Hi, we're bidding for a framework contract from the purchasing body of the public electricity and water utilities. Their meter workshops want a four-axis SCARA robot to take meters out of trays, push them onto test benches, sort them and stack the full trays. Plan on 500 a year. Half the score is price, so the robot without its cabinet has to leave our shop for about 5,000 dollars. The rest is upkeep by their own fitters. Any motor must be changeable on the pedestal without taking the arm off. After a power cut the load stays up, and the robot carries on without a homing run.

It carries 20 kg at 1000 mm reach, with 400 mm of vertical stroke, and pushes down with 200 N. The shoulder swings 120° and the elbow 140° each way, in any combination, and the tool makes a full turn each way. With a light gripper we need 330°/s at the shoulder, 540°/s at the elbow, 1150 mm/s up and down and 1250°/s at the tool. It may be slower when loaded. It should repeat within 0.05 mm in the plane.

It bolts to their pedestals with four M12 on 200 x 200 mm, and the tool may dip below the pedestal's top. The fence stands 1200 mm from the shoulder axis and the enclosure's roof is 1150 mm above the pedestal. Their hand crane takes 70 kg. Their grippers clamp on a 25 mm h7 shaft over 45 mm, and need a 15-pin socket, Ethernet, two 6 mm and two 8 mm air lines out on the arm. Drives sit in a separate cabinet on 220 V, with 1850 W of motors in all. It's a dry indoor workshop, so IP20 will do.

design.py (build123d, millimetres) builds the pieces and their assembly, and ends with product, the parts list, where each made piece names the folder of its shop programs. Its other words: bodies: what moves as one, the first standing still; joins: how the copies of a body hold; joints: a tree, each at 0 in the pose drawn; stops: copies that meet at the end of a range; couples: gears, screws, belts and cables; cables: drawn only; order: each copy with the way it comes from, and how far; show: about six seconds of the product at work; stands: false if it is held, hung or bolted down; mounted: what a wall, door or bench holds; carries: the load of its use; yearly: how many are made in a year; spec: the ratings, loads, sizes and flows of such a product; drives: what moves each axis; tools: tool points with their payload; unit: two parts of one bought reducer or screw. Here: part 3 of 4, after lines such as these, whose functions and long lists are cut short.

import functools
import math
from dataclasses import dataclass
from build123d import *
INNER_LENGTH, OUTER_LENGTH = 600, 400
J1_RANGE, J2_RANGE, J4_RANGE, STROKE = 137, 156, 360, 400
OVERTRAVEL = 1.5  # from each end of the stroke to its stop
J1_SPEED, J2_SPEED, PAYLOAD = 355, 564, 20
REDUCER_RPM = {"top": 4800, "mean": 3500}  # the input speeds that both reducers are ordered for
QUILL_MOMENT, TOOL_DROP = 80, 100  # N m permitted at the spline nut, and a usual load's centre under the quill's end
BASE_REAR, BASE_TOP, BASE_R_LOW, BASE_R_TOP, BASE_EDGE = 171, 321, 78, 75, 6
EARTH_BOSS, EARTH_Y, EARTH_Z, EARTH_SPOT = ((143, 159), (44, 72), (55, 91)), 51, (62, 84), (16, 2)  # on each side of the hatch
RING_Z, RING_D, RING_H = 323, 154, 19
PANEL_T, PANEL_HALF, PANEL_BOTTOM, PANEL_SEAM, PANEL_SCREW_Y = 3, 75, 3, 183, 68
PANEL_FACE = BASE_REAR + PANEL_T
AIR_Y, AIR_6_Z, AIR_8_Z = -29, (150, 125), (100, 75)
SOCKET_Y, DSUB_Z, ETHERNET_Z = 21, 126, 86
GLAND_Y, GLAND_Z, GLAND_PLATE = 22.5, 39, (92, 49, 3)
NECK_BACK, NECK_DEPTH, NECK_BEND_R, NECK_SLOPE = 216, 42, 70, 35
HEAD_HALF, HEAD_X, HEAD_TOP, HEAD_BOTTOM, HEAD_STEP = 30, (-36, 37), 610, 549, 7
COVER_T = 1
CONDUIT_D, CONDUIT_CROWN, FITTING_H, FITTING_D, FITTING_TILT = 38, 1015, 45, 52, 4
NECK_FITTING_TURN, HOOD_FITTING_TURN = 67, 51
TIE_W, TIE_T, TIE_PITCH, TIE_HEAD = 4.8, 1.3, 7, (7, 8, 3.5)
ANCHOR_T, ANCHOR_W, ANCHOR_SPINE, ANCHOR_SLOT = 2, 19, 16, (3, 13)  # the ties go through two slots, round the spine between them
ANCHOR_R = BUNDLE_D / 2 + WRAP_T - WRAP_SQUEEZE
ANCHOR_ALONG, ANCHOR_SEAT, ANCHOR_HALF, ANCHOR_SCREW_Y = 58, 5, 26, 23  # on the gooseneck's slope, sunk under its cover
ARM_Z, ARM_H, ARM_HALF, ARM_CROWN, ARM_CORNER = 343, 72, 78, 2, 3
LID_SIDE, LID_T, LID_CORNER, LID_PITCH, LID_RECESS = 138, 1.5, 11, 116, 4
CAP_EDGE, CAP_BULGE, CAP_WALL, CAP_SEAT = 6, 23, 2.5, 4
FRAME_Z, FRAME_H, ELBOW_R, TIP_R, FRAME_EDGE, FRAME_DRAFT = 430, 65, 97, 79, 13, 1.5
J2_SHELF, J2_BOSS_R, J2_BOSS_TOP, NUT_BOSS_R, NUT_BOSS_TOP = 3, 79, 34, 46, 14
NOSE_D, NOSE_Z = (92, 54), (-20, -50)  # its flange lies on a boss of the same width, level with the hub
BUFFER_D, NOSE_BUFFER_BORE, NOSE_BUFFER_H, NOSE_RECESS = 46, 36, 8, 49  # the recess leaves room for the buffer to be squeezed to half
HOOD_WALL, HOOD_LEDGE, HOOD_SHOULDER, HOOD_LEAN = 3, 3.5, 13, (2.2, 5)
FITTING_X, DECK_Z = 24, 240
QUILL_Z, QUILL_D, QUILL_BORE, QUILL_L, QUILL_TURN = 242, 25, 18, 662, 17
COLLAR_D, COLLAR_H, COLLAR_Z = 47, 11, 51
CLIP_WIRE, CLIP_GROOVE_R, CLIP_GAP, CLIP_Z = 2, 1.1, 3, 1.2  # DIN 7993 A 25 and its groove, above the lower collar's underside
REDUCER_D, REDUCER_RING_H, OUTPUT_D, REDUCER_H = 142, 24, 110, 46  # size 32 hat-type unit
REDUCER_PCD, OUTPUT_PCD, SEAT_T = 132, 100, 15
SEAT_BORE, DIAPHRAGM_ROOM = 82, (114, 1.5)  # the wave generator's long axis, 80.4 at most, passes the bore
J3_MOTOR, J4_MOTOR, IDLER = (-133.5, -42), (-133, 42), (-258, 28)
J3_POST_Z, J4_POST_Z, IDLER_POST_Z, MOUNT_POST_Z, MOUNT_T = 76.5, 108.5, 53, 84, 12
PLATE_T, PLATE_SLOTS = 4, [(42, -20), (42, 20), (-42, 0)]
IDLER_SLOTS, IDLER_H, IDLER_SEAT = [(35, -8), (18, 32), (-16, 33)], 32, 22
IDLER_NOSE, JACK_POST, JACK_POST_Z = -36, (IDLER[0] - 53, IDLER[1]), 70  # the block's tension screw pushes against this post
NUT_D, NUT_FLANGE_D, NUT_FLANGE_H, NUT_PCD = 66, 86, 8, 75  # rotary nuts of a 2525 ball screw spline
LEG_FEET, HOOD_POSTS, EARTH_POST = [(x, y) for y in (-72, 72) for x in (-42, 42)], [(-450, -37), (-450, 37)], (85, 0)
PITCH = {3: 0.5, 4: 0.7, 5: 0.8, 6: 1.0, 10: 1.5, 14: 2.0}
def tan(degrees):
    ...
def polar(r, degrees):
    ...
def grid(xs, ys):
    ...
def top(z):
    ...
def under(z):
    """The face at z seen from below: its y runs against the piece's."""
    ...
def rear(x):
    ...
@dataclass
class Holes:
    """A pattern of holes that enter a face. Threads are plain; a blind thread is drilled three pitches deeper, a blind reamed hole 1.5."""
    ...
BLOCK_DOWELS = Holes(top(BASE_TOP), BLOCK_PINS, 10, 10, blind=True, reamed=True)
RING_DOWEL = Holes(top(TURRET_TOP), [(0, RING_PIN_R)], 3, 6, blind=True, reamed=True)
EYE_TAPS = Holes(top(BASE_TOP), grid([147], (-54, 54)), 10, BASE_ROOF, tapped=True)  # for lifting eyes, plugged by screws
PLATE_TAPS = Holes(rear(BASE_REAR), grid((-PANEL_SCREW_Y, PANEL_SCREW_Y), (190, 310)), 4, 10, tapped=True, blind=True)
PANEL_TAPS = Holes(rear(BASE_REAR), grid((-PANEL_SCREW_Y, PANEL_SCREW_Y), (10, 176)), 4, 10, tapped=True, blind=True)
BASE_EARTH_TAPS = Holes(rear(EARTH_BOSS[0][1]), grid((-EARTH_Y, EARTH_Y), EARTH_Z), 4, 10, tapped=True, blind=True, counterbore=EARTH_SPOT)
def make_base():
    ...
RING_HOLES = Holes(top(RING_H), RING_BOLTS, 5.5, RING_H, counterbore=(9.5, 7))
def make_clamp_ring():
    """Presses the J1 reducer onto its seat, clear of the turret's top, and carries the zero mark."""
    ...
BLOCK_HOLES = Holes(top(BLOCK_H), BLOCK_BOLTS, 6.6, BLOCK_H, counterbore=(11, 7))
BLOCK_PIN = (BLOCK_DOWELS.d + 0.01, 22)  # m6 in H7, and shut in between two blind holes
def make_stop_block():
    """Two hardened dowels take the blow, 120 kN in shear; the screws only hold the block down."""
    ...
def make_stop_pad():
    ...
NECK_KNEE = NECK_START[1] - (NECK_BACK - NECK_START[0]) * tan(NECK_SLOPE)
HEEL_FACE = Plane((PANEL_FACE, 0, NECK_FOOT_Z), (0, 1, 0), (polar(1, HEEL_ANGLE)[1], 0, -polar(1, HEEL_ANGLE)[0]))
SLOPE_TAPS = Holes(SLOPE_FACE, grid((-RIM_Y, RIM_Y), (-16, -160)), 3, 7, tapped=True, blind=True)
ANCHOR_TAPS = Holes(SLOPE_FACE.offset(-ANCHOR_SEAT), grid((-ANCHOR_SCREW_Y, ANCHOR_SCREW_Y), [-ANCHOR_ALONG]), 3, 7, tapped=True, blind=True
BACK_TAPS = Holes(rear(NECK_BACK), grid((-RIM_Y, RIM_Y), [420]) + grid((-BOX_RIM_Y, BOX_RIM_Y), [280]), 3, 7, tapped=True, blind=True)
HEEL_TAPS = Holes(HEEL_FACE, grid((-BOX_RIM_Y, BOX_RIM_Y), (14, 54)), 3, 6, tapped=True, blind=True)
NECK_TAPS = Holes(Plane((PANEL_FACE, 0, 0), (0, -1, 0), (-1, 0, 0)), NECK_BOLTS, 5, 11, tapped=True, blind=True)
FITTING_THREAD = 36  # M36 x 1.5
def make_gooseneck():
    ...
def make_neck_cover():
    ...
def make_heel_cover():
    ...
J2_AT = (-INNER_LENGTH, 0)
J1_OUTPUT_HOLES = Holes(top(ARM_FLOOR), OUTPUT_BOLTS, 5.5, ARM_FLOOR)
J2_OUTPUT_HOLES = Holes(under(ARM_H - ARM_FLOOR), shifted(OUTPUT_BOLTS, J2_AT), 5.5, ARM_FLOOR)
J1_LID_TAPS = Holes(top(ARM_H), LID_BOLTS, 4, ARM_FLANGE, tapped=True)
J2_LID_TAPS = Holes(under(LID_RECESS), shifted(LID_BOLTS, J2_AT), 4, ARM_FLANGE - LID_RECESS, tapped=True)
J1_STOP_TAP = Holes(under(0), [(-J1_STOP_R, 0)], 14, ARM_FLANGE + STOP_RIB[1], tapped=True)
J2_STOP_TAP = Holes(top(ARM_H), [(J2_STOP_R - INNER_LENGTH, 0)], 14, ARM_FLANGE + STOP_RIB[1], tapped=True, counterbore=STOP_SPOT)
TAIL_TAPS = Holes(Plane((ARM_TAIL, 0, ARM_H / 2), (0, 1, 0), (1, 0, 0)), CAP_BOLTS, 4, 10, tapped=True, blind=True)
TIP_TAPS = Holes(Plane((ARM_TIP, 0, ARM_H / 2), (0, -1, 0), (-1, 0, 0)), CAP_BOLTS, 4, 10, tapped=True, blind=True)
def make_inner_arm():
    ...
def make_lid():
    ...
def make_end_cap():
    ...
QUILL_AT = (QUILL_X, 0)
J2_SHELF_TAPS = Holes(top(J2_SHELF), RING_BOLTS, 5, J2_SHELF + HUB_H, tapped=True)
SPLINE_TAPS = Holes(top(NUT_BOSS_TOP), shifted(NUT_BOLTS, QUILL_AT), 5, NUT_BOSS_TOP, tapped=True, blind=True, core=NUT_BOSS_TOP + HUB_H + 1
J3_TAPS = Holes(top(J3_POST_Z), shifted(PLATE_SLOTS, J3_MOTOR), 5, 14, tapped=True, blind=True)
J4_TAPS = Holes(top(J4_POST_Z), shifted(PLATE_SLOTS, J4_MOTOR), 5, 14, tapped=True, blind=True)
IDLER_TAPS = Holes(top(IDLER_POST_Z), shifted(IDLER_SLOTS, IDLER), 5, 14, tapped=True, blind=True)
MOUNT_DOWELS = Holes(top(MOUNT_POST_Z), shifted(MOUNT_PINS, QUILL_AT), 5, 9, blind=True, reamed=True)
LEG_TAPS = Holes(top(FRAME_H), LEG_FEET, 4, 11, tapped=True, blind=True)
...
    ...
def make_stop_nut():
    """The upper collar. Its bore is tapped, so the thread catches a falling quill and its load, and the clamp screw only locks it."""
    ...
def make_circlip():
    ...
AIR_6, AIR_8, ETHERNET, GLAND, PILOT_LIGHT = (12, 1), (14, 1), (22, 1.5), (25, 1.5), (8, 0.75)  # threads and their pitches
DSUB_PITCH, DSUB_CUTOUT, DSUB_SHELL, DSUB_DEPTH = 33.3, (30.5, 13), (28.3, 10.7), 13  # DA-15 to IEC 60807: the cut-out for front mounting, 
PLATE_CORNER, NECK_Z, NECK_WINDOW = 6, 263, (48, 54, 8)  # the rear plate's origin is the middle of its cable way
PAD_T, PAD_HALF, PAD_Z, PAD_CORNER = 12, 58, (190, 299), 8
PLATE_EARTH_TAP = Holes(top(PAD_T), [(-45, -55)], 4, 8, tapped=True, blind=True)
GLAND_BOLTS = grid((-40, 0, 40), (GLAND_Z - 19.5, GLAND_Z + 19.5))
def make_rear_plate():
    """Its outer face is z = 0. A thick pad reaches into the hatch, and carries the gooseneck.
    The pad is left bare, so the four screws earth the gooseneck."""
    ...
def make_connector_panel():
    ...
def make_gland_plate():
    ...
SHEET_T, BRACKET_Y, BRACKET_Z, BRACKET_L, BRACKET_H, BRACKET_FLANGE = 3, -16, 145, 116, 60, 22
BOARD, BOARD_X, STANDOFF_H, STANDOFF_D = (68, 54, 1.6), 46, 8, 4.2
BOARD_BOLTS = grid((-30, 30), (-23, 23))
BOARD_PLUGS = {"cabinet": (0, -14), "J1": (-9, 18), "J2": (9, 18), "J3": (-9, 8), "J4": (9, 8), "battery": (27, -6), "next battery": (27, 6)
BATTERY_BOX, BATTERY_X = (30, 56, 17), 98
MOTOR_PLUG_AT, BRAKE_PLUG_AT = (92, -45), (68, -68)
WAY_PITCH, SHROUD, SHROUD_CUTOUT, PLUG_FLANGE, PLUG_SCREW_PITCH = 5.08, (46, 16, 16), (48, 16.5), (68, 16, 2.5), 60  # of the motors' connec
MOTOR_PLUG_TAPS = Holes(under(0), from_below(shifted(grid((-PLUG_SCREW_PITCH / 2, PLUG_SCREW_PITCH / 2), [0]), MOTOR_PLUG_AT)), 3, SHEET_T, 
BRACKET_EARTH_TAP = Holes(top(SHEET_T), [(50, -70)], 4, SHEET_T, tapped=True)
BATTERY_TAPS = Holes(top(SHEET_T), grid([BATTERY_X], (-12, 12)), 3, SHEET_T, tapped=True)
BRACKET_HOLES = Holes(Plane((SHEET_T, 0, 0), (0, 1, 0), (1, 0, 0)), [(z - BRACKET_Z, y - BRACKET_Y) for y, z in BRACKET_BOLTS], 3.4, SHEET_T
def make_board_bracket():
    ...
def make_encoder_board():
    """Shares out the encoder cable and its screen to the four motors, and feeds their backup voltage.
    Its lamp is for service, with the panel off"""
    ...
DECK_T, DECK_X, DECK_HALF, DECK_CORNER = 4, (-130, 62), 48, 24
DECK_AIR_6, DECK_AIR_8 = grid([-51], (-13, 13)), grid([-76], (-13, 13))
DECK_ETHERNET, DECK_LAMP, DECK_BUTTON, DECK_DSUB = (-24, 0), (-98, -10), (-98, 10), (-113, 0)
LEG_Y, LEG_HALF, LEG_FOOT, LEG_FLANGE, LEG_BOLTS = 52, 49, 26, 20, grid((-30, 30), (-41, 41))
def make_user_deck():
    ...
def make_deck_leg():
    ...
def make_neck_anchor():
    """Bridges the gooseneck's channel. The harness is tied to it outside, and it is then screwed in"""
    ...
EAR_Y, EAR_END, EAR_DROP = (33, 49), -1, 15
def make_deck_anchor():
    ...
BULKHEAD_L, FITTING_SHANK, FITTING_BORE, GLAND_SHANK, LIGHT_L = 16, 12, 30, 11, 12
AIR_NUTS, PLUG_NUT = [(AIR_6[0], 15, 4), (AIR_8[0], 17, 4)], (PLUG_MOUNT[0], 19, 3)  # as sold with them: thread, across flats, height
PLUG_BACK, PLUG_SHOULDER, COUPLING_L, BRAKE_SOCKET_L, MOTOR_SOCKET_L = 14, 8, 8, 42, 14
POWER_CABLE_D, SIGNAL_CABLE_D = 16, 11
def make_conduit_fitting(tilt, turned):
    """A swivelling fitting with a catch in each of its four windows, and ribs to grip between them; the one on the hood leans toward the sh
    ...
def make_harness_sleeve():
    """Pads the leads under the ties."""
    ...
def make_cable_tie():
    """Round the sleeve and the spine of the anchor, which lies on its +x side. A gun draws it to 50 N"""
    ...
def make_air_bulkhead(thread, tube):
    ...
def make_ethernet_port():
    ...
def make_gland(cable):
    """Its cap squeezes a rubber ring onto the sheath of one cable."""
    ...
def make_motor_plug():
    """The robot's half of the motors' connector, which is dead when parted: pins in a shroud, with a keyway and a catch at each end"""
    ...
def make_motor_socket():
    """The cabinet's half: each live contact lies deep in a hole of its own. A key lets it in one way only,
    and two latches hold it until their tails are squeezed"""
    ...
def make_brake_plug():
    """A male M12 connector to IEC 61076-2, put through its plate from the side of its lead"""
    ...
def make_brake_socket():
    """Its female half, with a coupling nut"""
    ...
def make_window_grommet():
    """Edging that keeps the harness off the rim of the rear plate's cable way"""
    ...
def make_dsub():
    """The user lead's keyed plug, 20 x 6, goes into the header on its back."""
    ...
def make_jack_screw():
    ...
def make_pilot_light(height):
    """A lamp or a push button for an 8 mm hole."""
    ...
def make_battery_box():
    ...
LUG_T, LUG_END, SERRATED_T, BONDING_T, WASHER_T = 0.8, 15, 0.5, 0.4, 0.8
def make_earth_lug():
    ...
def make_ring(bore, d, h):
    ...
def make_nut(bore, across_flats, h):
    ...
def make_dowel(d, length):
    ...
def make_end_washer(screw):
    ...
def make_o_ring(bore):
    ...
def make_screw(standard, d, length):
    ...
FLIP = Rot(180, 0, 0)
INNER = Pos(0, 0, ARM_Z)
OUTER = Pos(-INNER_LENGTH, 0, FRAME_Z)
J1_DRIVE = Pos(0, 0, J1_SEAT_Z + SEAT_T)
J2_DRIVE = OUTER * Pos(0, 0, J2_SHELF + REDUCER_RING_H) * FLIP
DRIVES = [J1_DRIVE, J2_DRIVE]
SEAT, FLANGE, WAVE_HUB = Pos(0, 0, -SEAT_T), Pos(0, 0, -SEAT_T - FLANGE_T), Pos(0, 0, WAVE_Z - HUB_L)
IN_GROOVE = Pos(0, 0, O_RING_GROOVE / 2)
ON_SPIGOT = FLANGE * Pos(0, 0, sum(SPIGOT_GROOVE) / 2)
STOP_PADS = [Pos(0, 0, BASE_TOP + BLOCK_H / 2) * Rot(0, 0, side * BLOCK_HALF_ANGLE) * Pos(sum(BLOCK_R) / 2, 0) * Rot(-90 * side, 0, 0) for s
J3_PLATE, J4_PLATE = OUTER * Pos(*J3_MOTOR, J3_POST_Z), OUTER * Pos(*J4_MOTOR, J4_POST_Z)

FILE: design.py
ON_PLATE = Pos(0, 0, PLATE_T) * FLIP
J3_PULLEY = OUTER * Pos(*J3_MOTOR, J3_BELT_Z[1] + SMALL_HUB) * FLIP
J4_PULLEY = OUTER * Pos(*J4_MOTOR, J4_FIRST_Z[0] - SMALL_HUB)
MOTORS = {"J1": (J1_DRIVE * FLANGE, MOTOR_1), "J2": (J2_DRIVE * FLANGE, MOTOR_2), "J3": (J3_PLATE * ON_PLATE, MOTOR_3), "J4": (J4_PLATE * ON_PLATE, MOTOR_4)}
SHAFT_ENDS = {axis: place * Pos(0, 0, motor.shaft_l + END_GAP) for axis, (place, motor) in MOTORS.items()} | {"idler": OUTER * Pos(*IDLER, J4_FIRST_Z[1])}
IDLER_BLOCK, IDLER_SHAFT = OUTER * Pos(*IDLER, IDLER_POST_Z), OUTER * Pos(*IDLER, SHAFT_Z)
BEARINGS = [IDLER_BLOCK * Pos(0, 0, IDLER_LIP + k * (BEARING_W + SPACER_H)) for k in range(2)]
SPACERS = BEARINGS[0] * Pos(0, 0, BEARING_W)
SPLINE_RING, NUT_MOUNT = OUTER * Pos(*QUILL_AT, NUT_BOSS_TOP), OUTER * Pos(*QUILL_AT, MOUNT_POST_Z)
SCREW_RING = NUT_MOUNT * Pos(0, 0, MOUNT_T)
SPLINE_NUT = SPLINE_RING * Rot(0, 0, QUILL_TURN)
SPLINE_PULLEY, SCREW_PULLEY = SPLINE_NUT * Pos(0, 0, SPLINE_NUT_Z[1] - SKIRT_H), SCREW_RING * Pos(0, 0, SCREW_NUT_Z[0]) * FLIP
BUFFER_SEAT, NOSE = SCREW_RING * Pos(0, 0, NUT_FLANGE_H), OUTER * Pos(*QUILL_AT)
QUILL = Pos(-INNER_LENGTH - OUTER_LENGTH, 0, QUILL_Z) * Rot(0, 0, QUILL_TURN)
COLLARS = [QUILL * Pos(0, 0, z) * Rot(0, 0, angle) for z, angle in ((COLLAR_Z, 180), (QUILL_L - COLLAR_H, 180))]
PANEL, REAR_PLATE = rear(BASE_REAR).location, Plane((PANEL_FACE, 0, NECK_Z), (0, -1, 0), (-1, 0, 0)).location
GLANDS = [PANEL * Pos(y, GLAND_Z, PANEL_T + GLAND_PLATE[2]) for y in (-GLAND_Y, GLAND_Y)]
BRACKET = Plane((BASE_REAR, BRACKET_Y, BRACKET_Z), (-1, 0, 0), (0, 1, 0)).location
BOARD_PLACE = BRACKET * Pos(BOARD_X, 0, STANDOFF_H)
MOTOR_PLUG, BRAKE_PLUG = BRACKET * Pos(*MOTOR_PLUG_AT), BRACKET * Pos(*BRAKE_PLUG_AT)
MOTOR_SOCKET, BRAKE_SOCKET = MOTOR_PLUG * Pos(0, 0, SHROUD[2]), BRAKE_PLUG * Pos(0, 0, PLUG_SHOULDER)
DECK = OUTER * Pos(0, 0, DECK_Z - DECK_T)
LEGS = [OUTER * Rot(0, 0, angle) * Pos(0, LEG_Y, FRAME_H) for angle in (0, 180)]
# Bare metal, masked for painting. In the base: the cabinet's earth, the outer arm's, and the straps to the panel and to the gooseneck.
EARTH_SEATS = [place * Rot(0, 0, angle) for place, angle in zip(BASE_EARTH_TAPS.places(), (180, 0, 180, 0))]
EARTH_SEATS += [BRACKET * BRACKET_EARTH_TAP.places()[0] * Rot(0, 0, 180), REAR_PLATE * PLATE_EARTH_TAP.places()[0] * Rot(0, 0, 180),
                OUTER * ARM_EARTH_TAP.places()[0] * Rot(0, 0, 90)]
EARTHS = [seat * Pos(0, 0, SERRATED_T) for seat in EARTH_SEATS]
NECK_FITTING, HOOD_FITTING = Pos(0, 0, HEAD_TOP), DECK * Pos(FITTING_X, 0, DECK_T)
NECK_ANCHOR, DECK_ANCHOR = ANCHOR_TAPS.face.location * Pos(0, -ANCHOR_ALONG), DECK * Pos(FITTING_X, 0, -SHEET_T)
GRIPS = [NECK_ANCHOR * Plane((0, 0, -ANCHOR_R), (0, 0, 1), (0, 1, 0)).location, DECK_ANCHOR * Pos(0, 0, -EAR_DROP)]  # z along the bundle, x to the anchor
TIES = [grip * side * Pos(0, 0, TIE_PITCH / 2) for grip in GRIPS for side in (Pos(), FLIP)]
LIDS = [INNER * Pos(0, 0, ARM_H), INNER * Pos(*J2_AT, LID_RECESS) * FLIP]


def outlets(on_panel, on_deck):
    return [PANEL * Pos(*at, PANEL_T) for at in on_panel] + [DECK * Pos(*at, DECK_T) for at in on_deck]


AIR_6_PLACES, AIR_8_PLACES = outlets(grid([AIR_Y], AIR_6_Z), DECK_AIR_6), outlets(grid([AIR_Y], AIR_8_Z), DECK_AIR_8)
ETHERNET_PLACES, DSUB_PLACES = outlets([(SOCKET_Y, ETHERNET_Z)], [DECK_ETHERNET]), outlets([(SOCKET_Y, DSUB_Z)], [DECK_DSUB])
LIGHT_PLACES = outlets([], [DECK_LAMP, DECK_BUTTON])


def on(place, holes, lift=0.0):
    return [place * p for p in holes.places(lift)]


def motor_screws(place, motor):
    return on(place, Holes(under(-motor.flange), motor.bolts(), motor.screw, 0))


def end_screw(shaft):
    return [SHAFT_ENDS[shaft] * Pos(0, 0, END_WASHER_T)]


def bonded(places):
    """The first two screws of a coated cover have serrated washers, which bite through the coat and earth it."""
    return [place * Pos(0, 0, BONDING_T if k < 2 else 0) for k, place in enumerate(places)]


GLAND_PLATE_SEATS = on(PANEL, Holes(top(PANEL_T + GLAND_PLATE[2]), GLAND_BOLTS, 3, 0))
BONDING_WASHERS = GLAND_PLATE_SEATS[:2] + BACK_TAPS.places(COVER_T)[:2] + HEEL_TAPS.places(COVER_T)[:2]
SLOT_WASHERS = on(OUTER, J3_TAPS, PLATE_T) + on(OUTER, J4_TAPS, PLATE_T) + on(OUTER, IDLER_TAPS, IDLER_SEAT)
DECK_WASHERS = on(DECK, Holes(under(-SHEET_T), LEG_BOLTS[:2], 4, 0)) + on(DECK, Holes(under(-SHEET_T - ANCHOR_T), LEG_BOLTS[2:], 4, 0))
DECK_WASHERS += on(OUTER, Holes(top(DECK_Z + HOOD_WALL), WELL_SCREWS, 4, 0))
ON_DECK_WASHERS = [place * Pos(0, 0, WASHER_T) for place in DECK_WASHERS]
TENSION_L = 20
TENSION_LIFT = PLATE_SLOTS[1][0] + TENSION_FLAT + TENSION_L - PLATE_TAB_X
JACK_LIFT = IDLER[0] + IDLER_NOSE - JACK_POST[0] - TENSION_FLAT - 2.8  # the rest of the gap is its head
TENSION_TAPS = on(J3_PLATE, TENSION_TAP) + on(J4_PLATE, TENSION_TAP) + on(IDLER_BLOCK, JACK_TAP)
CAP, BUTTON, HEX = "ISO4762", "ISO7380", "ISO4017"
# Every screw in a drive, a pulley or a stop goes in with medium-strength threadlocker.
SCREWS = {  # standard, thread, length, body, places
    "Stop block screw": (CAP, 6, 25, "base", on(Pos(0, 0, BASE_TOP), BLOCK_HOLES)),
    "Lifting plug": (CAP, 10, 10, "base", EYE_TAPS.places()),
    "J1 motor screw": (CAP, 6, 16, "base", motor_screws(J1_DRIVE * FLANGE, MOTOR_1)),
    "J1 flange screw": (CAP, 5, 16, "base", on(J1_DRIVE * FLANGE, FLANGE_HOLES)),
    "J1 end screw": (CAP, MOTOR_1.end_screw, 16, "J1 rotor", end_screw("J1")),
    "J1 wave screw": (CAP, 4, 16, "J1 rotor", on(J1_DRIVE, WAVE_HOLES)),
    "J1 reducer screw": (CAP, 5, 60, "base", on(Pos(0, 0, RING_Z), RING_HOLES)),
    "J1 output screw": (CAP, 5, 16, "inner arm", on(INNER, J1_OUTPUT_HOLES)),
    "J1 stop screw": (CAP, 14, 16, "inner arm", on(INNER, J1_STOP_TAP)),
    "J2 stop screw": (CAP, 14, 16, "inner arm", on(INNER, J2_STOP_TAP)),
    "J2 motor screw": (CAP, 4, 12, "outer arm", motor_screws(J2_DRIVE * FLANGE, MOTOR_2)),
    "J2 flange screw": (CAP, 5, 16, "outer arm", on(J2_DRIVE * FLANGE, FLANGE_HOLES)),
    "J2 end screw": (CAP, MOTOR_2.end_screw, 12, "J2 rotor", end_screw("J2")),

    "J2 wave screw": (CAP, 4, 16, "J2 rotor", on(J2_DRIVE, WAVE_HOLES)),
    "J2 reducer screw": (CAP, 5, 50, "outer arm", on(OUTER, J2_SHELF_TAPS, REDUCER_RING_H + SEAT_T)),
    "J2 output screw": (CAP, 5, 16, "inner arm", on(INNER, J2_OUTPUT_HOLES)),
    "J1 lid screw": (BUTTON, 4, 10, "inner arm", on(INNER, J1_LID_TAPS, LID_T)),
    "J2 lid screw": (BUTTON, 4, 8, "inner arm", on(INNER, J2_LID_TAPS, LID_T)),
    "Tail cap screw": (CAP, 4, 12, "inner arm", on(INNER, TAIL_TAPS, CAP_SEAT)),
    "Tip cap screw": (CAP, 4, 12, "inner arm", on(INNER, TIP_TAPS, CAP_SEAT)),
    "Nose screw": (CAP, 4, 12, "outer arm", on(NOSE, NOSE_HOLES)),
    "Spline flange screw": (CAP, 5, 20, "outer arm", on(OUTER, SPLINE_TAPS, NUT_FLANGE_H)),
    "Spline pulley screw": (CAP, 5, 16, "spline nut", on(SPLINE_PULLEY, SPLINE_PULLEY_HOLES)),
    "Screw flange screw": (CAP, 5, 20, "outer arm", on(BUFFER_SEAT, CUP_HOLES)),
    "Screw pulley screw": (CAP, 6, 20, "screw nut", on(SCREW_PULLEY, SCREW_PULLEY_HOLES)),
    "Mount screw": (CAP, 5, 20, "outer arm", on(NUT_MOUNT, MOUNT_HOLES)),
    "Retainer screw": (BUTTON, 3, 8, "outer arm", on(IDLER_BLOCK, RETAINER_TAPS, RETAINER_T)),
    "Idler block screw": (CAP, 5, 35, "outer arm", on(OUTER, IDLER_TAPS, IDLER_SEAT + 1)),
    "Idler end screw": (CAP, SHAFT_TAP.d, 16, "idler", end_screw("idler")),
    "J3 motor screw": (CAP, 4, 10, "outer arm", motor_screws(J3_PLATE * ON_PLATE, MOTOR_3)),
    "J4 motor screw": (CAP, 4, 10, "outer arm", motor_screws(J4_PLATE * ON_PLATE, MOTOR_4)),
    "J3 end screw": (CAP, MOTOR_3.end_screw, 12, "J3 rotor", end_screw("J3")),
    "J4 end screw": (CAP, MOTOR_4.end_screw, 10, "J4 rotor", end_screw("J4")),
    "Plate screw": (CAP, 5, 16, "outer arm", on(OUTER, J3_TAPS, PLATE_T + 1) + on(OUTER, J4_TAPS, PLATE_T + 1)),
    "Tension screw": (HEX, 4, TENSION_L, "outer arm", [p * Pos(0, 0, lift) for p, lift in zip(TENSION_TAPS, (TENSION_LIFT, TENSION_LIFT, JACK_LIFT))]),
    "Collar screw": (CAP, 5, 16, "quill", [p for collar in COLLARS for p in on(collar, COLLAR_HOLE)]),
    "Deck screw": (CAP, 4, 8, "outer arm", ON_DECK_WASHERS[:2]),
    "Deck anchor screw": (CAP, 4, 10, "outer arm", ON_DECK_WASHERS[2:4]),
    "Leg screw": (CAP, 4, 10, "outer arm", on(OUTER, LEG_TAPS, SHEET_T)),
    "Arm earth screw": (CAP, 4, 8, "outer arm", [EARTHS[-1] * Pos(0, 0, LUG_T)]),
    "Hood screw": (CAP, 4, 35, "outer arm", on(OUTER, HOOD_HOLES)),
    "Well screw": (BUTTON, 4, 8, "outer arm", ON_DECK_WASHERS[4:]),
    "Gooseneck screw": (CAP, 5, 20, "base", NECK_TAPS.places(PAD_T)),
    "Neck anchor screw": (BUTTON, 3, 8, "base", ANCHOR_TAPS.places(ANCHOR_T)),
    "Rear plate screw": (CAP, 4, 12, "base", PLATE_TAPS.places(PANEL_T)),
    "Panel screw": (CAP, 4, 12, "base", PANEL_TAPS.places(PANEL_T)),
    "Gland plate screw": (CAP, 3, 6, "base", bonded(GLAND_PLATE_SEATS)),
    "Bracket screw": (CAP, 3, 6, "base", on(BRACKET, BRACKET_HOLES)),
    "Board screw": (BUTTON, 3, 6, "base", on(BOARD_PLACE, Holes(top(BOARD[2]), BOARD_BOLTS, 3, 0))),
    "Battery screw": (BUTTON, 3, 5, "base", on(BRACKET, BATTERY_TAPS, 2)),
    "Connector screw": (CAP, 3, 6, "base", on(BRACKET, MOTOR_PLUG_TAPS, PLUG_FLANGE[2])),
    "Base earth screw": (CAP, 4, 8, "base", [place * Pos(0, 0, LUG_T) for place in EARTHS[:-1]]),
    "Slope cover screw": (BUTTON, 3, 6, "base", SLOPE_TAPS.places(COVER_T)),
    "Back cover screw": (BUTTON, 3, 6, "base", bonded(BACK_TAPS.places(COVER_T))),
    "Heel cover screw": (BUTTON, 3, 6, "base", bonded(HEEL_TAPS.places(COVER_T))),
}


def each(places, piece):
    return [place * piece for place in places]


def screws(name):
    return each(SCREWS[name][4], make_screw(*SCREWS[name][:3]))


def nuts_behind(places, *size):
    """Under the deck for places that look up, else behind a 3 mm plate."""
    return each([place * Pos(0, 0, -DECK_T if place.z_axis.direction.Z > 0.5 else -PANEL_T) * FLIP for place in places], make_nut(*size))


if __name__ == "__main__":
    flexspline, circular_spline, wave_generator = make_flexspline(), make_circular_spline(), make_wave_generator()
    rollers, ball_row, nut_ring = make_crossed_rollers(), make_ball_row(), make_nut_ring()
    assembly = Compound(children=[
        make_base(),  # Base-1
        Pos(0, 0, BASE_TOP) * make_stop_block(),  # Stop block-1
        *each(BLOCK_DOWELS.places(-BLOCK_DOWELS.depth), make_dowel(*BLOCK_PIN)),  # Stop dowel
        *each(STOP_PADS, make_stop_pad()),  # Stop pad
        RING_DOWEL.places(-RING_DOWEL.depth)[0] * make_dowel(RING_DOWEL.d, 12),  # Ring dowel-1
        Pos(0, 0, RING_Z) * make_clamp_ring(),  # Clamp ring-1
        *each([drive * SEAT for drive in DRIVES], make_drive_seat()),  # Drive seat
        *each([drive * ON_SPIGOT for drive in DRIVES], make_o_ring(SEAT_BORE - O_RING_GROOVE - O_RING_CORD)),  # Seat O-ring
        J1_DRIVE * FLANGE * make_j1_motor_flange(),  # J1 motor flange-1
        J1_DRIVE * FLANGE * IN_GROOVE * make_o_ring(MOTOR_1.pilot),  # J1 pilot O-ring-1
        J1_DRIVE * FLANGE * make_motor_case(MOTOR_1),  # J1 motor-1
        J1_DRIVE * FLANGE * make_motor_rotor(MOTOR_1),  # J1 rotor-1
        J1_DRIVE * WAVE_HUB * make_j1_wave_hub(),  # J1 wave hub-1
        *each([SHAFT_ENDS["J1"], SHAFT_ENDS["idler"]], make_end_washer(6)),  # End washer 6
        *each([SHAFT_ENDS["J2"], SHAFT_ENDS["J3"]], make_end_washer(5)),  # End washer 5
        SHAFT_ENDS["J4"] * make_end_washer(4),  # End washer 4-1
        J1_DRIVE * flexspline,  # J1 flexspline-1
        J1_DRIVE * circular_spline,  # J1 circular spline-1
        J1_DRIVE * rollers,  # J1 output bearing-1
        J1_DRIVE * wave_generator,  # J1 wave generator-1
        *each([drive * IN_GROOVE for drive in DRIVES], make_o_ring(BRIM_O_RING)),  # Brim O-ring
        *each([drive * Pos(0, 0, REDUCER_H - O_RING_GROOVE / 2) for drive in DRIVES], make_o_ring(OUTPUT_O_RING)),  # Output O-ring
        REAR_PLATE * make_rear_plate(),  # Rear plate-1
        REAR_PLATE * make_window_grommet(),  # Window grommet-1
        PANEL * make_connector_panel(),  # Connector panel-1
        PANEL * Pos(0, GLAND_Z, PANEL_T) * make_gland_plate(),  # Gland plate-1
        GLANDS[0] * make_gland(POWER_CABLE_D),  # Power gland-1
        GLANDS[1] * make_gland(SIGNAL_CABLE_D),  # Signal gland-1
        *nuts_behind(GLANDS, GLAND[0], 30, 6),  # Gland nut
        BRACKET * make_board_bracket(),  # Board bracket-1
        MOTOR_PLUG * make_motor_plug(),  # Motor plug-1
        MOTOR_SOCKET * make_motor_socket(),  # Motor socket-1
        BRAKE_PLUG * make_brake_plug(),  # Brake plug-1
        BRAKE_SOCKET * make_brake_socket(),  # Brake socket-1
        BRAKE_PLUG * Pos(0, 0, SHEET_T) * make_nut(*PLUG_NUT),  # Socket nut-1
        *each([BRACKET * Pos(BOARD_X + x, y) for x, y in BOARD_BOLTS], make_ring(3, STANDOFF_D, STANDOFF_H)),  # Standoff
        BOARD_PLACE * make_encoder_board(),  # Encoder board-1
        BRACKET * Pos(BATTERY_X, 0, SHEET_T) * make_battery_box(),  # Backup battery-1
        *each(EARTH_SEATS, make_ring(4.3, 8, SERRATED_T)),  # Earth washer
        *each(EARTHS, make_earth_lug()),  # Earth lug
        *each(BONDING_WASHERS, make_ring(3.2, 6, BONDING_T)),  # Bonding washer
        make_gooseneck(),  # Gooseneck-1
        make_neck_cover(),  # Neck cover-1
        HEEL_FACE.location * make_heel_cover(),  # Heel cover-1
        NECK_FITTING * make_conduit_fitting(0, NECK_FITTING_TURN),  # Neck fitting-1
        NECK_ANCHOR * make_neck_anchor(),  # Neck anchor-1
        DECK_ANCHOR * make_deck_anchor(),  # Deck anchor-1
        *each(GRIPS, make_harness_sleeve()),  # Harness sleeve
        *each(TIES, make_cable_tie()),  # Cable tie
        INNER * make_inner_arm(),  # Inner arm-1
        *each(LIDS, make_lid()),  # Access lid
        *each([INNER * taps.face.location for taps in (TAIL_TAPS, TIP_TAPS)], make_end_cap()),  # End cap
        OUTER * make_frame(),  # Frame-1
        NOSE * make_nose(),  # Nose-1
        NOSE * Pos(0, 0, NOSE_Z[1]) * make_ring(NOSE_BUFFER_BORE, BUFFER_D, NOSE_BUFFER_H),  # Nose buffer-1
        OUTER * make_hood(),  # Hood-1
        *each([OUTER * Pos(x, y, FRAME_H) * FLIP for x, y in HOOD_POSTS], make_ring(4, 5, -8)),  # Hood insert
        J2_DRIVE * FLANGE * make_j2_motor_flange(),  # J2 motor flange-1
        J2_DRIVE * FLANGE * IN_GROOVE * make_o_ring(MOTOR_2.pilot),  # J2 pilot O-ring-1
        J2_DRIVE * FLANGE * make_motor_case(MOTOR_2),  # J2 motor-1
        J2_DRIVE * FLANGE * make_motor_rotor(MOTOR_2),  # J2 rotor-1
        J2_DRIVE * WAVE_HUB * make_j2_wave_hub(),  # J2 wave hub-1
        J2_DRIVE * flexspline,  # J2 flexspline-1
        J2_DRIVE * circular_spline,  # J2 circular spline-1
        J2_DRIVE * rollers,  # J2 output bearing-1
        J2_DRIVE * wave_generator,  # J2 wave generator-1
        *each([J3_PLATE, J4_PLATE], make_motor_plate()),  # Motor plate
        *each(SLOT_WASHERS, make_ring(5.3, 10, 1)),  # Slot washer
        *each(TENSION_TAPS, make_nut(4, 7, 2)),  # Tension nut
        J3_PLATE * ON_PLATE * make_motor_case(MOTOR_3),  # J3 motor-1
        J3_PLATE * ON_PLATE * make_motor_rotor(MOTOR_3),  # J3 rotor-1
        J3_PULLEY * make_small_pulley(J3_TEETH[0], J3_BELT_Z, MOTOR_3.shaft),  # J3 motor pulley-1
        OUTER * make_belt(J3_MOTOR, QUILL_AT, J3_TEETH, J3_BELT_Z),  # J3 belt-1
        J4_PLATE * ON_PLATE * make_motor_case(MOTOR_4),  # J4 motor-1
        J4_PLATE * ON_PLATE * make_motor_rotor(MOTOR_4),  # J4 rotor-1
        J4_PULLEY * make_small_pulley(J4_FIRST_TEETH[0], J4_FIRST_Z, MOTOR_4.shaft),  # J4 motor pulley-1
        OUTER * make_belt(J4_MOTOR, IDLER, J4_FIRST_TEETH, J4_FIRST_Z),  # J4 first belt-1
        IDLER_BLOCK * make_idler_block(),  # Idler block-1
        *each(BEARINGS, make_ring(BEARING_RING_D + 0.1, BEARING_D, BEARING_W)),  # Bearing outer ring
        *each(BEARINGS, make_ring(IDLER_D, BEARING_RING_D, BEARING_W)),  # Bearing inner ring
        SPACERS * make_inner_spacer(),  # Inner spacer-1
        SPACERS * make_outer_spacer(),  # Outer spacer-1
        IDLER_BLOCK * Pos(0, 0, IDLER_H) * make_bearing_retainer(),  # Bearing retainer-1
        IDLER_SHAFT * make_idler_shaft(),  # Idler shaft-1
        IDLER_SHAFT * make_small_pulley(J4_SECOND_TEETH[0], J4_SECOND_Z, IDLER_D, keyed=False),  # Idler pinion-1
        OUTER * Pos(*IDLER, IDLER_TOP) * make_ring(IDLER_D + 0.1, 18, SHIM_T),  # Shim ring-1
        OUTER * Pos(*IDLER, IDLER_TOP + SHIM_T) * make_ring(IDLER_D - CLOSE_FIT, LOCK_RING_D, LOCK_RING_H),  # Locking ring-1
        OUTER * Pos(*IDLER, IDLER_PULLEY_Z) * make_idler_pulley(),  # Idler pulley-1
        OUTER * make_belt(IDLER, QUILL_AT, J4_SECOND_TEETH, J4_SECOND_Z),  # J4 second belt-1
        SPLINE_RING * nut_ring,  # Spline nut ring-1
        *each([SPLINE_RING * Pos(0, 0, z) for z in BALL_ROWS], ball_row),  # Spline nut bearing
        SPLINE_NUT * make_spline_nut(),  # Spline nut-1
        SPLINE_PULLEY * make_spline_nut_pulley(),  # Spline nut pulley-1
        NUT_MOUNT * make_nut_mount(),  # Nut mount-1
        *each(on(OUTER, MOUNT_DOWELS, -MOUNT_DOWELS.depth), make_dowel(MOUNT_DOWELS.d, 16)),  # Mount dowel
        SCREW_RING * nut_ring,  # Screw nut ring-1
        *each([SCREW_RING * Pos(0, 0, z) for z in BALL_ROWS], ball_row),  # Screw nut bearing
        SCREW_RING * make_screw_nut(),  # Screw nut-1
        SCREW_PULLEY * make_screw_nut_pulley(),  # Screw nut pulley-1
        BUFFER_SEAT * make_buffer_seat(),  # Buffer seat-1
        BUFFER_SEAT * Pos(0, 0, CUP_H) * make_ring(QUILL_D + 2, BUFFER_D, BUFFER_H),  # Buffer-1
        QUILL * make_quill(),  # Quill-1

        COLLARS[0] * make_stop_collar(),  # Stop collar-1
        COLLARS[0] * Pos(0, 0, CLIP_Z) * make_circlip(),  # Circlip-1
        COLLARS[1] * make_stop_nut(),  # Stop nut-1
        *each(LEGS, make_deck_leg()),  # Deck leg
        DECK * make_user_deck(),  # User deck-1
        *each(DECK_WASHERS, make_ring(4.3, 9, WASHER_T)),  # Deck washer
        HOOD_FITTING * make_conduit_fitting(FITTING_TILT, HOOD_FITTING_TURN),  # Hood fitting-1
        *nuts_behind([HOOD_FITTING], FITTING_THREAD, 46, 6),  # Fitting nut
        *each(AIR_6_PLACES, make_air_bulkhead(AIR_6, 6)),  # Air union 6
        *nuts_behind(AIR_6_PLACES, *AIR_NUTS[0]),  # Air nut 6
        *each(AIR_8_PLACES, make_air_bulkhead(AIR_8, 8)),  # Air union 8
        *nuts_behind(AIR_8_PLACES, *AIR_NUTS[1]),  # Air nut 8
        *each(ETHERNET_PLACES, make_ethernet_port()),  # Ethernet port
        *nuts_behind(ETHERNET_PLACES, ETHERNET[0], 27, 5),  # Ethernet nut
        *each(DSUB_PLACES, make_dsub()),  # User socket
        *each([place * Pos(0, s * DSUB_PITCH / 2, 1) for place in DSUB_PLACES for s in (-1, 1)], make_jack_screw()),  # Jack screw
        LIGHT_PLACES[0] * make_pilot_light(5),  # Status lamp-1
        LIGHT_PLACES[1] * make_pilot_light(6),  # Brake button-1
        *nuts_behind(LIGHT_PLACES, PILOT_LIGHT[0], 12, 3),  # Lamp nut
        *screws("Stop block screw"),  # Stop block screw
        *screws("Lifting plug"),  # Lifting plug
        *screws("J1 motor screw"),  # J1 motor screw
        *screws("J1 flange screw"),  # J1 flange screw
        *screws("J1 end screw"),  # J1 end screw
        *screws("J1 wave screw"),  # J1 wave screw
        *screws("J1 reducer screw"),  # J1 reducer screw
        *screws("J1 output screw"),  # J1 output screw
        *screws("J1 stop screw"),  # J1 stop screw
        *screws("J2 stop screw"),  # J2 stop screw
        *screws("J2 motor screw"),  # J2 motor screw
        *screws("J2 flange screw"),  # J2 flange screw
        *screws("J2 end screw"),  # J2 end screw
        *screws("J2 wave screw"),  # J2 wave screw
        *screws("J2 reducer screw"),  # J2 reducer screw
        *screws("J2 output screw"),  # J2 output screw
        *screws("J1 lid screw"),  # J1 lid screw
        *screws("J2 lid screw"),  # J2 lid screw
        *screws("Tail cap screw"),  # Tail cap screw
        *screws("Tip cap screw"),  # Tip cap screw
        *screws("Nose screw"),  # Nose screw
        *screws("Spline flange screw"),  # Spline flange screw
        *screws("Spline pulley screw"),  # Spline pulley screw
        *screws("Screw flange screw"),  # Screw flange screw
        *screws("Screw pulley screw"),  # Screw pulley screw
        *screws("Mount screw"),  # Mount screw
        *screws("Retainer screw"),  # Retainer screw
        *screws("Idler block screw"),  # Idler block screw
        *screws("Idler end screw"),  # Idler end screw
        *screws("J3 motor screw"),  # J3 motor screw
        *screws("J4 motor screw"),  # J4 motor screw
        *screws("J3 end screw"),  # J3 end screw
        *screws("J4 end screw"),  # J4 end screw
        *screws("Plate screw"),  # Plate screw
        *screws("Tension screw"),  # Tension screw
        *screws("Collar screw"),  # Collar screw
        *screws("Deck screw"),  # Deck screw
        *screws("Deck anchor screw"),  # Deck anchor screw
        *screws("Leg screw"),  # Leg screw
        *screws("Arm earth screw"),  # Arm earth screw
        *screws("Hood screw"),  # Hood screw
        *screws("Well screw"),  # Well screw
        *screws("Gooseneck screw"),  # Gooseneck screw
        *screws("Neck anchor screw"),  # Neck anchor screw
        *screws("Rear plate screw"),  # Rear plate screw
        *screws("Panel screw"),  # Panel screw
        *screws("Gland plate screw"),  # Gland plate screw
        *screws("Bracket screw"),  # Bracket screw
        *screws("Board screw"),  # Board screw
        *screws("Battery screw"),  # Battery screw
        *screws("Connector screw"),  # Connector screw
        *screws("Base earth screw"),  # Base earth screw
        *screws("Slope cover screw"),  # Slope cover screw
        *screws("Back cover screw"),  # Back cover screw
        *screws("Heel cover screw"),  # Heel cover screw
    ])


# ================================================================ Harness

def spot(place, x=0.0, y=0.0, z=0.0):
    return tuple((place * Pos(x, y, z)).position)


def run(body, corners, d):
    """A cable's points and directions along straight runs, with a bend of a little over three diameters at each corner."""
    corners = [Vector(c) for c in corners]
    ways = [(b - a).normalized() for a, b in zip(corners, corners[1:])]
    points = [(corners[0], ways[0])]
    for corner, before, after in zip(corners[1:], ways, ways[1:]):
        reach = 3.2 * d * tan(before.get_angle(after) / 2)
        if reach > 0.5:
            points += [(corner - before * reach, before), (corner + after * reach, after)]
    points.append((corners[-1], ways[-1]))
    return [[body, [round(v, 1) for v in p], [round(v, 3) for v in way]] for p, way in points]


def arch(out=0.0, y=0.0):
    """The conduit's half circle."""
    r = (INNER_LENGTH - FITTING_X - FITTING_H * tan(FITTING_TILT)) / 2
    centre = CONDUIT_CROWN - CONDUIT_D / 2 - r
    return [["inner arm", [round(polar(r + out, a)[0] - r, 1), y, round(centre + polar(r + out, a)[1], 1)], [-polar(1, a)[1], 0, polar(1, a)[0]]]
            for a in (15, 40, 65, 90, 115, 140, 162)]


def trunk(out, y):
    """Corners of one lead's way from the base up through the gooseneck, at its place in the bundle."""
    depth, ease, level = ANCHOR_SEAT + ANCHOR_R, polar(16, NECK_SLOPE), HEAD_BOTTOM + 22
    middle, knee = NECK_BACK - depth, NECK_KNEE - depth * tan((90 - NECK_SLOPE) / 2)
    line = [Vector(x, 0, z) for x, z in ((128, 205), (128, 243), (middle, 283), (middle, knee - 16), (middle - ease[0], knee + ease[1]),
                                         (middle - (level - knee) / tan(NECK_SLOPE), level), (0, level), (0, HEAD_TOP + FITTING_H))]
    normals = [Vector((b - a).Z, 0, -(b - a).X).normalized() for a, b in zip(line, line[1:])]
    mitres = [(m + n) / (1 + m.dot(n)) for m, n in zip(normals[:1] + normals, normals + normals[-1:])]
    return [tuple(p + m * out + Vector(0, y, 0)) for p, m in zip(line, mitres)][1:]


def lead(name, finish, in_base, in_arm, drop):
    """A lead from the base to the outer arm: drop is the height at which it leaves the bundle, under the deck's anchor."""
    d, out, y = BUNDLE[name]
    mouth = spot(HOOD_FITTING * Rot(0, FITTING_TILT, 0), -out, y, FITTING_H)
    down = [mouth, spot(HOOD_FITTING, -out, y, 4), spot(OUTER, FITTING_X - out, y, drop)]
    return {"d": d, "finish": finish, "through": run("base", in_base + trunk(out, y), d) + arch(out, y) + run("outer arm", down + in_arm, d)}


def local(d, finish, body, corners):
    return {"d": d, "finish": finish, "through": run(body, corners, d)}


def from_panel(y, z, x, rise_y=None, depth=BULKHEAD_L - 6):
    """From the back of a panel fitting to x, and up past the board."""
    return [(PANEL_FACE - depth, y, z), (x, y, z), (x, y if rise_y is None else rise_y, 200)]


def from_gland(side, x):
    return [(PANEL_FACE + 13, side * GLAND_Y, GLAND_Z), (x, side * GLAND_Y, GLAND_Z)]


def tail(end, dy, dz):
    """From the end of the power cable's sheath, under the bracket and up to a socket."""
    x, y, z = end
    start = (SHEATH_END, dy - GLAND_Y, GLAND_Z + dz)
    return [start, (x, *start[1:]), (x, y + 20, start[2]), (x, y + 20, z), (x, y, z)]


def from_plug(place, along, rise_to):
    x, y, z = spot(place, along, z=-PLUG_BACK)
    return [(x, y, z), (x, y - 22, z), (x, y - 22, rise_to)]


def from_board(plug, out):
    return [spot(BOARD_PLACE, *BOARD_PLUGS[plug], z) for z in (BOARD[2], out)]


def to_plug(place, motor, side, rise):
    x, y, z = motor.plug(side)
    return [spot(place, x, y, z - rise), spot(place, x, y, z)]


def to_lug(number, out):
    return [spot(EARTHS[number], 0, y, 2.2) for y in (out, LUG_END)]


def to_deck(at, depth, drop):
    return [spot(OUTER, *at, drop), spot(OUTER, *at, DECK_Z - depth)]


SHEATH_END = 145
MOTOR_WAYS = {axis: 2 * WAY_PITCH * (1.5 - k) for k, axis in enumerate(MOTORS)}  # each motor has two columns of the connector: three phases and earth
BUNDLE = {  # each lead's diameter and its place, outward of the arch and sideways: ten lie on the sleeve, and wedge the other four
    "J2 power": (6, -9.4, 1.4), "brakes": (4.5, -7.9, 6.5), "earth": (3, -5.6, 9.4), "J4 encoder": (5, -1.6, 9.8), "air 4": (8, 4.3, 7.3),
    "air 3": (8, 8.5, 0.4), "air 1": (6, 6.9, -6.4), "J3 power": (6, 1.7, -9.3), "Ethernet": (5.5, -4.0, -8.8), "user": (6, -8.2, -4.8),
    "J2 encoder": (5, -4.3, -0.8), "J3 encoder": (5, -0.9, -4.4), "J4 power": (6, -3.0, 4.5), "air 2": (6, 1.5, 0.5)}
ARM_MOTORS = [(axis, *MOTORS[axis], rise, drop) for axis, rise, drop in (("J2", 50, 203), ("J3", 22, 192), ("J4", 20, 192))]
POWER, ENCODER, AIR, EARTH, SIGNAL = "orange rubber", "green rubber", "blue plastic", "yellow plastic", "grey rubber"

# Supply rails, all from the cabinet, which holds the mains breaker and each rail's fuse. Its two-circuit stop relay lets the drivers brake, then cuts
# the four drives and drops the brakes; without power the drivers short the windings, so J1 and J2 don't coast.
# Each gland grips one sheathed cable. Being the live side, these end in female connectors, no two of a kind, which come away with the gland plate
# through the window behind it.
#   power cable, left gland: 16 x 0.75, 6 x 0.25 and an earth of 1.5 mm2, to two sockets and a lug
#   servo power 3 x 220 V, a driver in the cabinet for each motor, and one keyed 16-way connector of 15 A for all four, so that no two can be swapped;
#     from there screened ETFE robot cable, 6 across:
#     J1 750 W, 4.8 A (14 A peak) on 4 x 0.75 mm2; J2 500 W, 3.3 A (10 A peak), J3 400 W, 2.8 A (8.4 A peak) and J4 200 W, 1.6 A (4.8 A peak) on 4 x 0.5 mm2
#   24 V for the J3 and J4 brakes (0.3 A each, from the drivers' brake outputs) and for lamp and brake release button (0.4 A): an M12 connector, and one
#     lead of 6 x 0.14 mm2, 4.5 across, that fans out under the deck to push-on terminals and the motors' plugs; the button feeds the J3 brake while it is held
#   signal cable, right gland: encoders 5 V, 0.4 A and four RS-485 pairs, to the encoder board, and from there 3 pairs of 0.14 mm2 a motor, 5 across;
#     the board carries the screens through, and joins them to the base
#   encoder backup 3.6 V, 0.2 mA, from the battery through the board's diode; a new battery goes into the second socket before the old one comes out
#   protective earth to a screw of its own in the base casting; from further screws there a lead to the outer arm's frame, a strap to the panel's bracket
#     and one to the rear plate with the gooseneck
#   user lines from the rear panel to the deck, plugged at both ends: 15 x 0.14 mm2, Ethernet, two 6 mm and two 8 mm air tubes at 0.59 MPa
# The harness is a loom of its own: its plugs pass the conduit fittings one by one, and the motors' contacts go into their housing afterwards.
# At each end of the conduit two ties draw it, in a silicone sleeve, against a steel anchor, and hold some 250 N; so it twists along the conduit only,
# and fills under half of that. Each lead in the base has a loop of 200 mm, so that the panel can be laid down; they are drawn without it
CABLES = [
    {"d": CONDUIT_D, "finish": "#2b2b2b plastic", "through": [["base", spot(NECK_FITTING, z=FITTING_H - 20), [0, 0, 1]],
                                                              ["base", spot(NECK_FITTING, z=FITTING_H + 20), [0, 0, 1]], *arch(),
        *[["outer arm", spot(HOOD_FITTING * Rot(0, FITTING_TILT, 0), z=FITTING_H + z), [-tan(FITTING_TILT), 0, -1]] for z in (5, -20)]]},
    local(POWER_CABLE_D, POWER, "base", from_gland(-1, SHEATH_END)),
    *[local(6, POWER, "base", tail(spot(MOTOR_SOCKET, along, z=MOTOR_SOCKET_L), *start)) for along, start in zip(MOTOR_WAYS.values(), grid((-3.5, 2.5), (3, -3)))],
    local(4.5, SIGNAL, "base", tail(spot(BRAKE_SOCKET, z=BRAKE_SOCKET_L), 7, 0)),
    local(6, POWER, "base", from_plug(MOTOR_PLUG, MOTOR_WAYS["J1"], 140) + to_plug(*MOTORS["J1"], -1, 24)),
    local(5, ENCODER, "base", from_board("J1", 30) + [(100, 24, 128), (47, 24, 128)] + to_plug(*MOTORS["J1"], 1, 30)),
    local(SIGNAL_CABLE_D, SIGNAL, "base", from_gland(1, BASE_REAR - BOARD_X) + from_board("cabinet", 58)[::-1]),
    local(2.5, SIGNAL, "base", from_board("battery", 28) + [spot(BRACKET, BATTERY_X, 0, STANDOFF_H + 28), spot(BRACKET, BATTERY_X, 0, SHEET_T + 13)]),
    local(3, EARTH, "base", [(SHEATH_END, -GLAND_Y - 7, GLAND_Z), (128, -GLAND_Y - 7, GLAND_Z), (128, -EARTH_Y, 32)] + to_lug(0, 30)),
    local(3, EARTH, "base", to_lug(2, 37)[::-1] + [(121, EARTH_Y, 25)] + to_lug(4, 50)),
    local(3, EARTH, "base", to_lug(3, 30)[::-1] + to_lug(5, 30)),
    *[lead(f"{axis} power", POWER, from_plug(MOTOR_PLUG, MOTOR_WAYS[axis], 170), to_plug(place, motor, -1, rise), drop)
      for axis, place, motor, rise, drop in ARM_MOTORS],
    *[lead(f"{axis} encoder", ENCODER, from_board(axis, out) + [spot(BOARD_PLACE, BOARD_PLUGS[axis][0], 60, out)], to_plug(place, motor, 1, rise), drop + 3)
      for (axis, place, motor, rise, drop), out in zip(ARM_MOTORS, (22, 38, 30))],
    *[lead(f"air {k}", AIR, from_panel(AIR_Y, z, x), to_deck(at, BULKHEAD_L - 6, drop), drop)
      for k, z, x, at, drop in zip((1, 2, 3, 4), AIR_6_Z + AIR_8_Z, (141, 134, 126, 117), DECK_AIR_6 + DECK_AIR_8, (193, 193, 186, 186))],
    lead("user", SIGNAL, from_panel(SOCKET_Y, DSUB_Z, 141, 26, DSUB_DEPTH), to_deck(DECK_DSUB, DSUB_DEPTH, 187), 187),
    lead("Ethernet", SIGNAL, from_panel(SOCKET_Y, ETHERNET_Z, 139, 50, BULKHEAD_L), to_deck(DECK_ETHERNET, BULKHEAD_L, 194), 194),
    lead("brakes", SIGNAL, from_plug(BRAKE_PLUG, 0, 170), to_deck(DECK_LAMP, LIGHT_L, 197), 197),
    lead("earth", EARTH, to_lug(1, 30)[::-1] + [(146, -42, 190)], [spot(OUTER, EARTH_POST[0] - 26, 0, 190)] + to_lug(-1, 26), 201),
    local(2.5, SIGNAL, "outer arm", to_deck(DECK_LAMP, LIGHT_L, 218)[::-1] + to_deck(DECK_BUTTON, LIGHT_L, 218)),
    local(2.5, SIGNAL, "outer arm", to_deck(DECK_BUTTON, LIGHT_L, 208)[::-1] + to_plug(*MOTORS["J3"], -1, 18)),
    local(2.5, SIGNAL, "outer arm", to_deck(DECK_LAMP, LIGHT_L, 214)[::-1] + to_plug(*MOTORS["J4"], -1, 18)),
]


# ================================================================ Product

WHITE, BLUE = "#f2f2f2 paint", "#14308c paint"
CAST, BAR, SHEET = "aluminium A356", "aluminium 6061-T6", "steel DC01"


def made(name, material, finish, **more):
    return {name: {"folder": name.lower().replace(" ", "_"), "material": material, "finish": finish, **more}}


def bought(name, what, finish, grams, material="steel C45", **more):
    return {name: {"bought": what, "finish": finish, "material": material, "grams": grams, **more}}


def thread(male, size, z0, z1):
    return [{"male": male, "d": size[0], "pitch": size[1], "from": [0, 0, z0], "to": [0, 0, z1]}]


def taps(holes):
    return [{"male": False, "d": holes.d, "pitch": PITCH[holes.d], "from": spot(p), "to": spot(p, z=-holes.depth)} for p in holes.places()]


def servo(axis, what, grams):
    return (bought(f"{axis} motor", what, "black paint", round(0.75 * grams), BAR)
            | bought(f"{axis} rotor", what, "steel", round(0.25 * grams), threads=taps(MOTORS[axis][1].end_tap())))


def reducer(axis, ratio):
    what = (f"strain wave reducer, hat type, size 32, {ratio - 1}:1, rated for {REDUCER_RPM['top']} rpm input ({REDUCER_RPM['mean']} mean), "
            "with crossed roller bearing and Oldham coupling")
    return (bought(f"{axis} flexspline", what, "steel", 1150) | bought(f"{axis} output bearing", what, "chrome", 60, "bearing steel 100Cr6")
            | bought(f"{axis} circular spline", what, "steel", 1240, threads=taps(OUTPUT_TAPS)) | bought(f"{axis} wave generator", what, "steel", 420))


def small_pulley(name, teeth, bore, grams):
    return bought(name, f"flanged timing pulley AT5, {teeth} teeth, bore {bore} with keyway", "aluminium", grams, BAR)


def gland(name, cable):
    return bought(name, f"cable gland M25 x 1.5 for a {cable} mm cable", "#dcdcdc plastic", 17, "PA6", inside="black rubber",
                  threads=thread(True, GLAND, 0, -GLAND_SHANK))


def copies(name, *numbers):
    return [f"{name}-{k}" for k in numbers or range(1, len(SCREWS[name][4]) + 1)]


def one(*names):
    return [f"{name}-1" for name in names]


def put(names, way=(0, 0, 1), travel=60):
    return {"put": names, "from": list(way), "travel": travel}


def drive_in(name, *numbers, beside=0):
    """Screws go in along their own axes; beside is the length of what they pass on the way."""
    _, _, length, _, places = SCREWS[name]
    place = places[numbers[0] - 1 if numbers else 0]
    return put(copies(name, *numbers), [round(b - a, 4) for a, b in zip(spot(place), spot(place, z=1))], length + 8 + beside)


def laid_on(name):
    """An endless belt is hooked slack over its flanged pulley, and goes in with it"""
    return {"put": one(name), "in_place": "wound"}


UP, DOWN, BACK, FRONT, LEFT, RIGHT = (0, 0, 1), (0, 0, -1), (1, 0, 0), (-1, 0, 0), (0, 1, 0), (0, -1, 0)


def wave_drive(axis, number, output_way, washer):
    return {"group": f"{axis} drive", "steps": [
        put(one(f"{axis} motor", f"{axis} rotor")), put(one(f"{axis} wave hub"), output_way), put([washer], output_way),
        drive_in(f"{axis} end screw", beside=25),
        put(one(f"{axis} pilot O-ring"), output_way), put(one(f"{axis} motor flange"), output_way), drive_in(f"{axis} motor screw"),
        put(copies("Seat O-ring", number), output_way), put(copies("Drive seat", number), output_way), drive_in(f"{axis} flange screw", beside=MOTOR_1.length),
        put(copies("Brim O-ring", number), output_way),
        put(one(f"{axis} flexspline", f"{axis} output bearing", f"{axis} circular spline", f"{axis} wave generator"), output_way),
        drive_in(f"{axis} wave screw"), put(copies("Output O-ring", number), output_way)]}


def belt_motor(axis, number, belt, washer):
    return {"group": f"{axis} drive", "steps": [
        put(copies("Motor plate", number)), put(copies("Tension nut", number), BACK, 6), drive_in("Tension screw", number),
        put(one(f"{axis} motor", f"{axis} rotor")), drive_in(f"{axis} motor screw"),
        put(one(f"{axis} motor pulley"), DOWN), put([washer], DOWN, 10), drive_in(f"{axis} end screw"), laid_on(belt)]}


def earth(way, *numbers):
    return [put(copies("Earth washer", *numbers), way, 20), put(copies("Earth lug", *numbers), way, 20), drive_in("Base earth screw", *numbers)]


def tie_harness(number):
    return [{"put": copies("Harness sleeve", number), "in_place": "wound"}, {"put": copies("Cable tie", 2 * number - 1, 2 * number), "in_place": "tied"}]


def fit_outlets(number, outside, inside):
    pair = (2 * number - 1, 2 * number)
    return [put(copies("Air union 6", *pair) + copies("Air union 8", *pair) + copies("Ethernet port", number) + copies("User socket", number), outside, 30),
            put(copies("Air nut 6", *pair) + copies("Air nut 8", *pair) + copies("Ethernet nut", number), inside, 20),
            put(copies("Jack screw", *pair), outside, 15)]


BALL_SCREW = "rotary ball screw 2525 on a hollow screw and spline shaft, 662 long, top end M25 x 1.5, with a groove for a circlip"
BALL_SPLINE = "rotary ball spline nut 25 with support bearing"
MOTOR_CONNECTOR, BRAKE_CONNECTOR = "16 ways in two rows at 5.08, keyed, latching, 600 V 15 A", "A-coded, 8 poles, 30 V 2 A"
BRIGHT_WORDS = ("plug", "stop", "lid", "cap", "cover", "plate screw", "Panel", "Well", "Collar", "Bracket", "earth")
BRIGHT_SCREWS = [name for name in SCREWS if any(word in name for word in BRIGHT_WORDS)]
FITTING_SHANKS = thread(True, (FITTING_THREAD, 1.5), 0, -FITTING_SHANK)
BODIES = {
    "base": one("Base"),
    "inner arm": one("Inner arm", "J1 circular spline", "J2 circular spline", "J1 output bearing", "J2 output bearing")
    + copies("Output O-ring", 1, 2) + copies("Access lid", 1, 2) + copies("End cap", 1, 2),
    "outer arm": one("Frame", "Nose", "Hood", "J2 motor flange", "J2 pilot O-ring", "J2 motor", "J2 flexspline", "J3 motor", "J4 motor", "J3 belt",
                     "J4 first belt", "J4 second belt", "Idler block", "Outer spacer", "Bearing retainer", "Spline nut ring", "Screw nut ring",
                     "Nut mount", "Buffer seat", "Buffer", "Nose buffer", "User deck", "Deck anchor", "Hood fitting", "Fitting nut", "Status lamp", "Brake button")
    + [c for name in ("Hood insert", "Motor plate", "Mount dowel", "Bearing outer ring", "Deck leg", "Lamp nut") for c in copies(name, 1, 2)]
    + [c for name in ("Air union 6", "Air nut 6", "Air union 8", "Air nut 8", "Jack screw", "Cable tie") for c in copies(name, 3, 4)]
    + [f"{name}-2" for name in ("Drive seat", "Seat O-ring", "Brim O-ring", "Harness sleeve", "Ethernet port", "Ethernet nut", "User socket")]
    + copies("Earth washer", 7) + copies("Earth lug", 7) + copies("Tension nut", 1, 2, 3)
    + copies("Slot washer", *range(1, 10)) + copies("Deck washer", *range(1, 9)),
    "J1 rotor": one("J1 rotor", "J1 wave hub", "J1 wave generator", "End washer 6"),
    "J2 rotor": one("J2 rotor", "J2 wave hub", "J2 wave generator", "End washer 5"),
    "J3 rotor": one("J3 rotor", "J3 motor pulley") + copies("End washer 5", 2),
    "J4 rotor": one("J4 rotor", "J4 motor pulley", "End washer 4"),
    "idler": one("Idler shaft", "Idler pinion", "Idler pulley", "Inner spacer", "Shim ring", "Locking ring") + copies("End washer 6", 2)
    + copies("Bearing inner ring", 1, 2),
    "screw nut": one("Screw nut", "Screw nut pulley") + copies("Screw nut bearing", 1, 2),
    "spline nut": one("Spline nut", "Spline nut pulley") + copies("Spline nut bearing", 1, 2),
    "quill": one("Quill", "Stop collar", "Circlip", "Stop nut"),
}
for screw_name, screw_row in SCREWS.items():
    BODIES[screw_row[3]] += copies(screw_name)


def hinge(name, carrier, moves, place, limit=None):
    return {"name": name, "type": "hinge", "on": carrier, "moves": moves, "at": spot(place), "axis": UP} | ({"range": [-limit, limit]} if limit else {})


LIFT_TOP = FRAME_Z + NOSE_Z[1] - (QUILL_Z + COLLAR_Z + COLLAR_H)
LIFT_BOTTOM = LIFT_TOP - STROKE - 2 * OVERTRAVEL


def side_limit(lift):
    """The sideways acceleration, in m/s2, at which the greatest payload and the quill's own half kilogram ask the permitted moment of the spline nut."""
    lever = spot(SPLINE_RING, z=SPLINE_NUT_Z[0])[2] - (QUILL_Z + lift - TOOL_DROP)
    return round(1000 * QUILL_MOMENT / ((PAYLOAD + 0.5) * lever), 1)


SIDE_LIMITS = [[lift, side_limit(lift)] for lift in (LIFT_TOP - OVERTRAVEL - STROKE * k / 4 for k in range(5))]

product = {
    "name": "Four-axis SCARA robot, 1000 mm reach, 20 kg payload",
    "yearly": 500,
    "pieces": {
        **made("Base", "cast iron", WHITE), **made("Stop block", "steel C45", "#c8c8c8 paint"), **made("Clamp ring", BAR, WHITE),
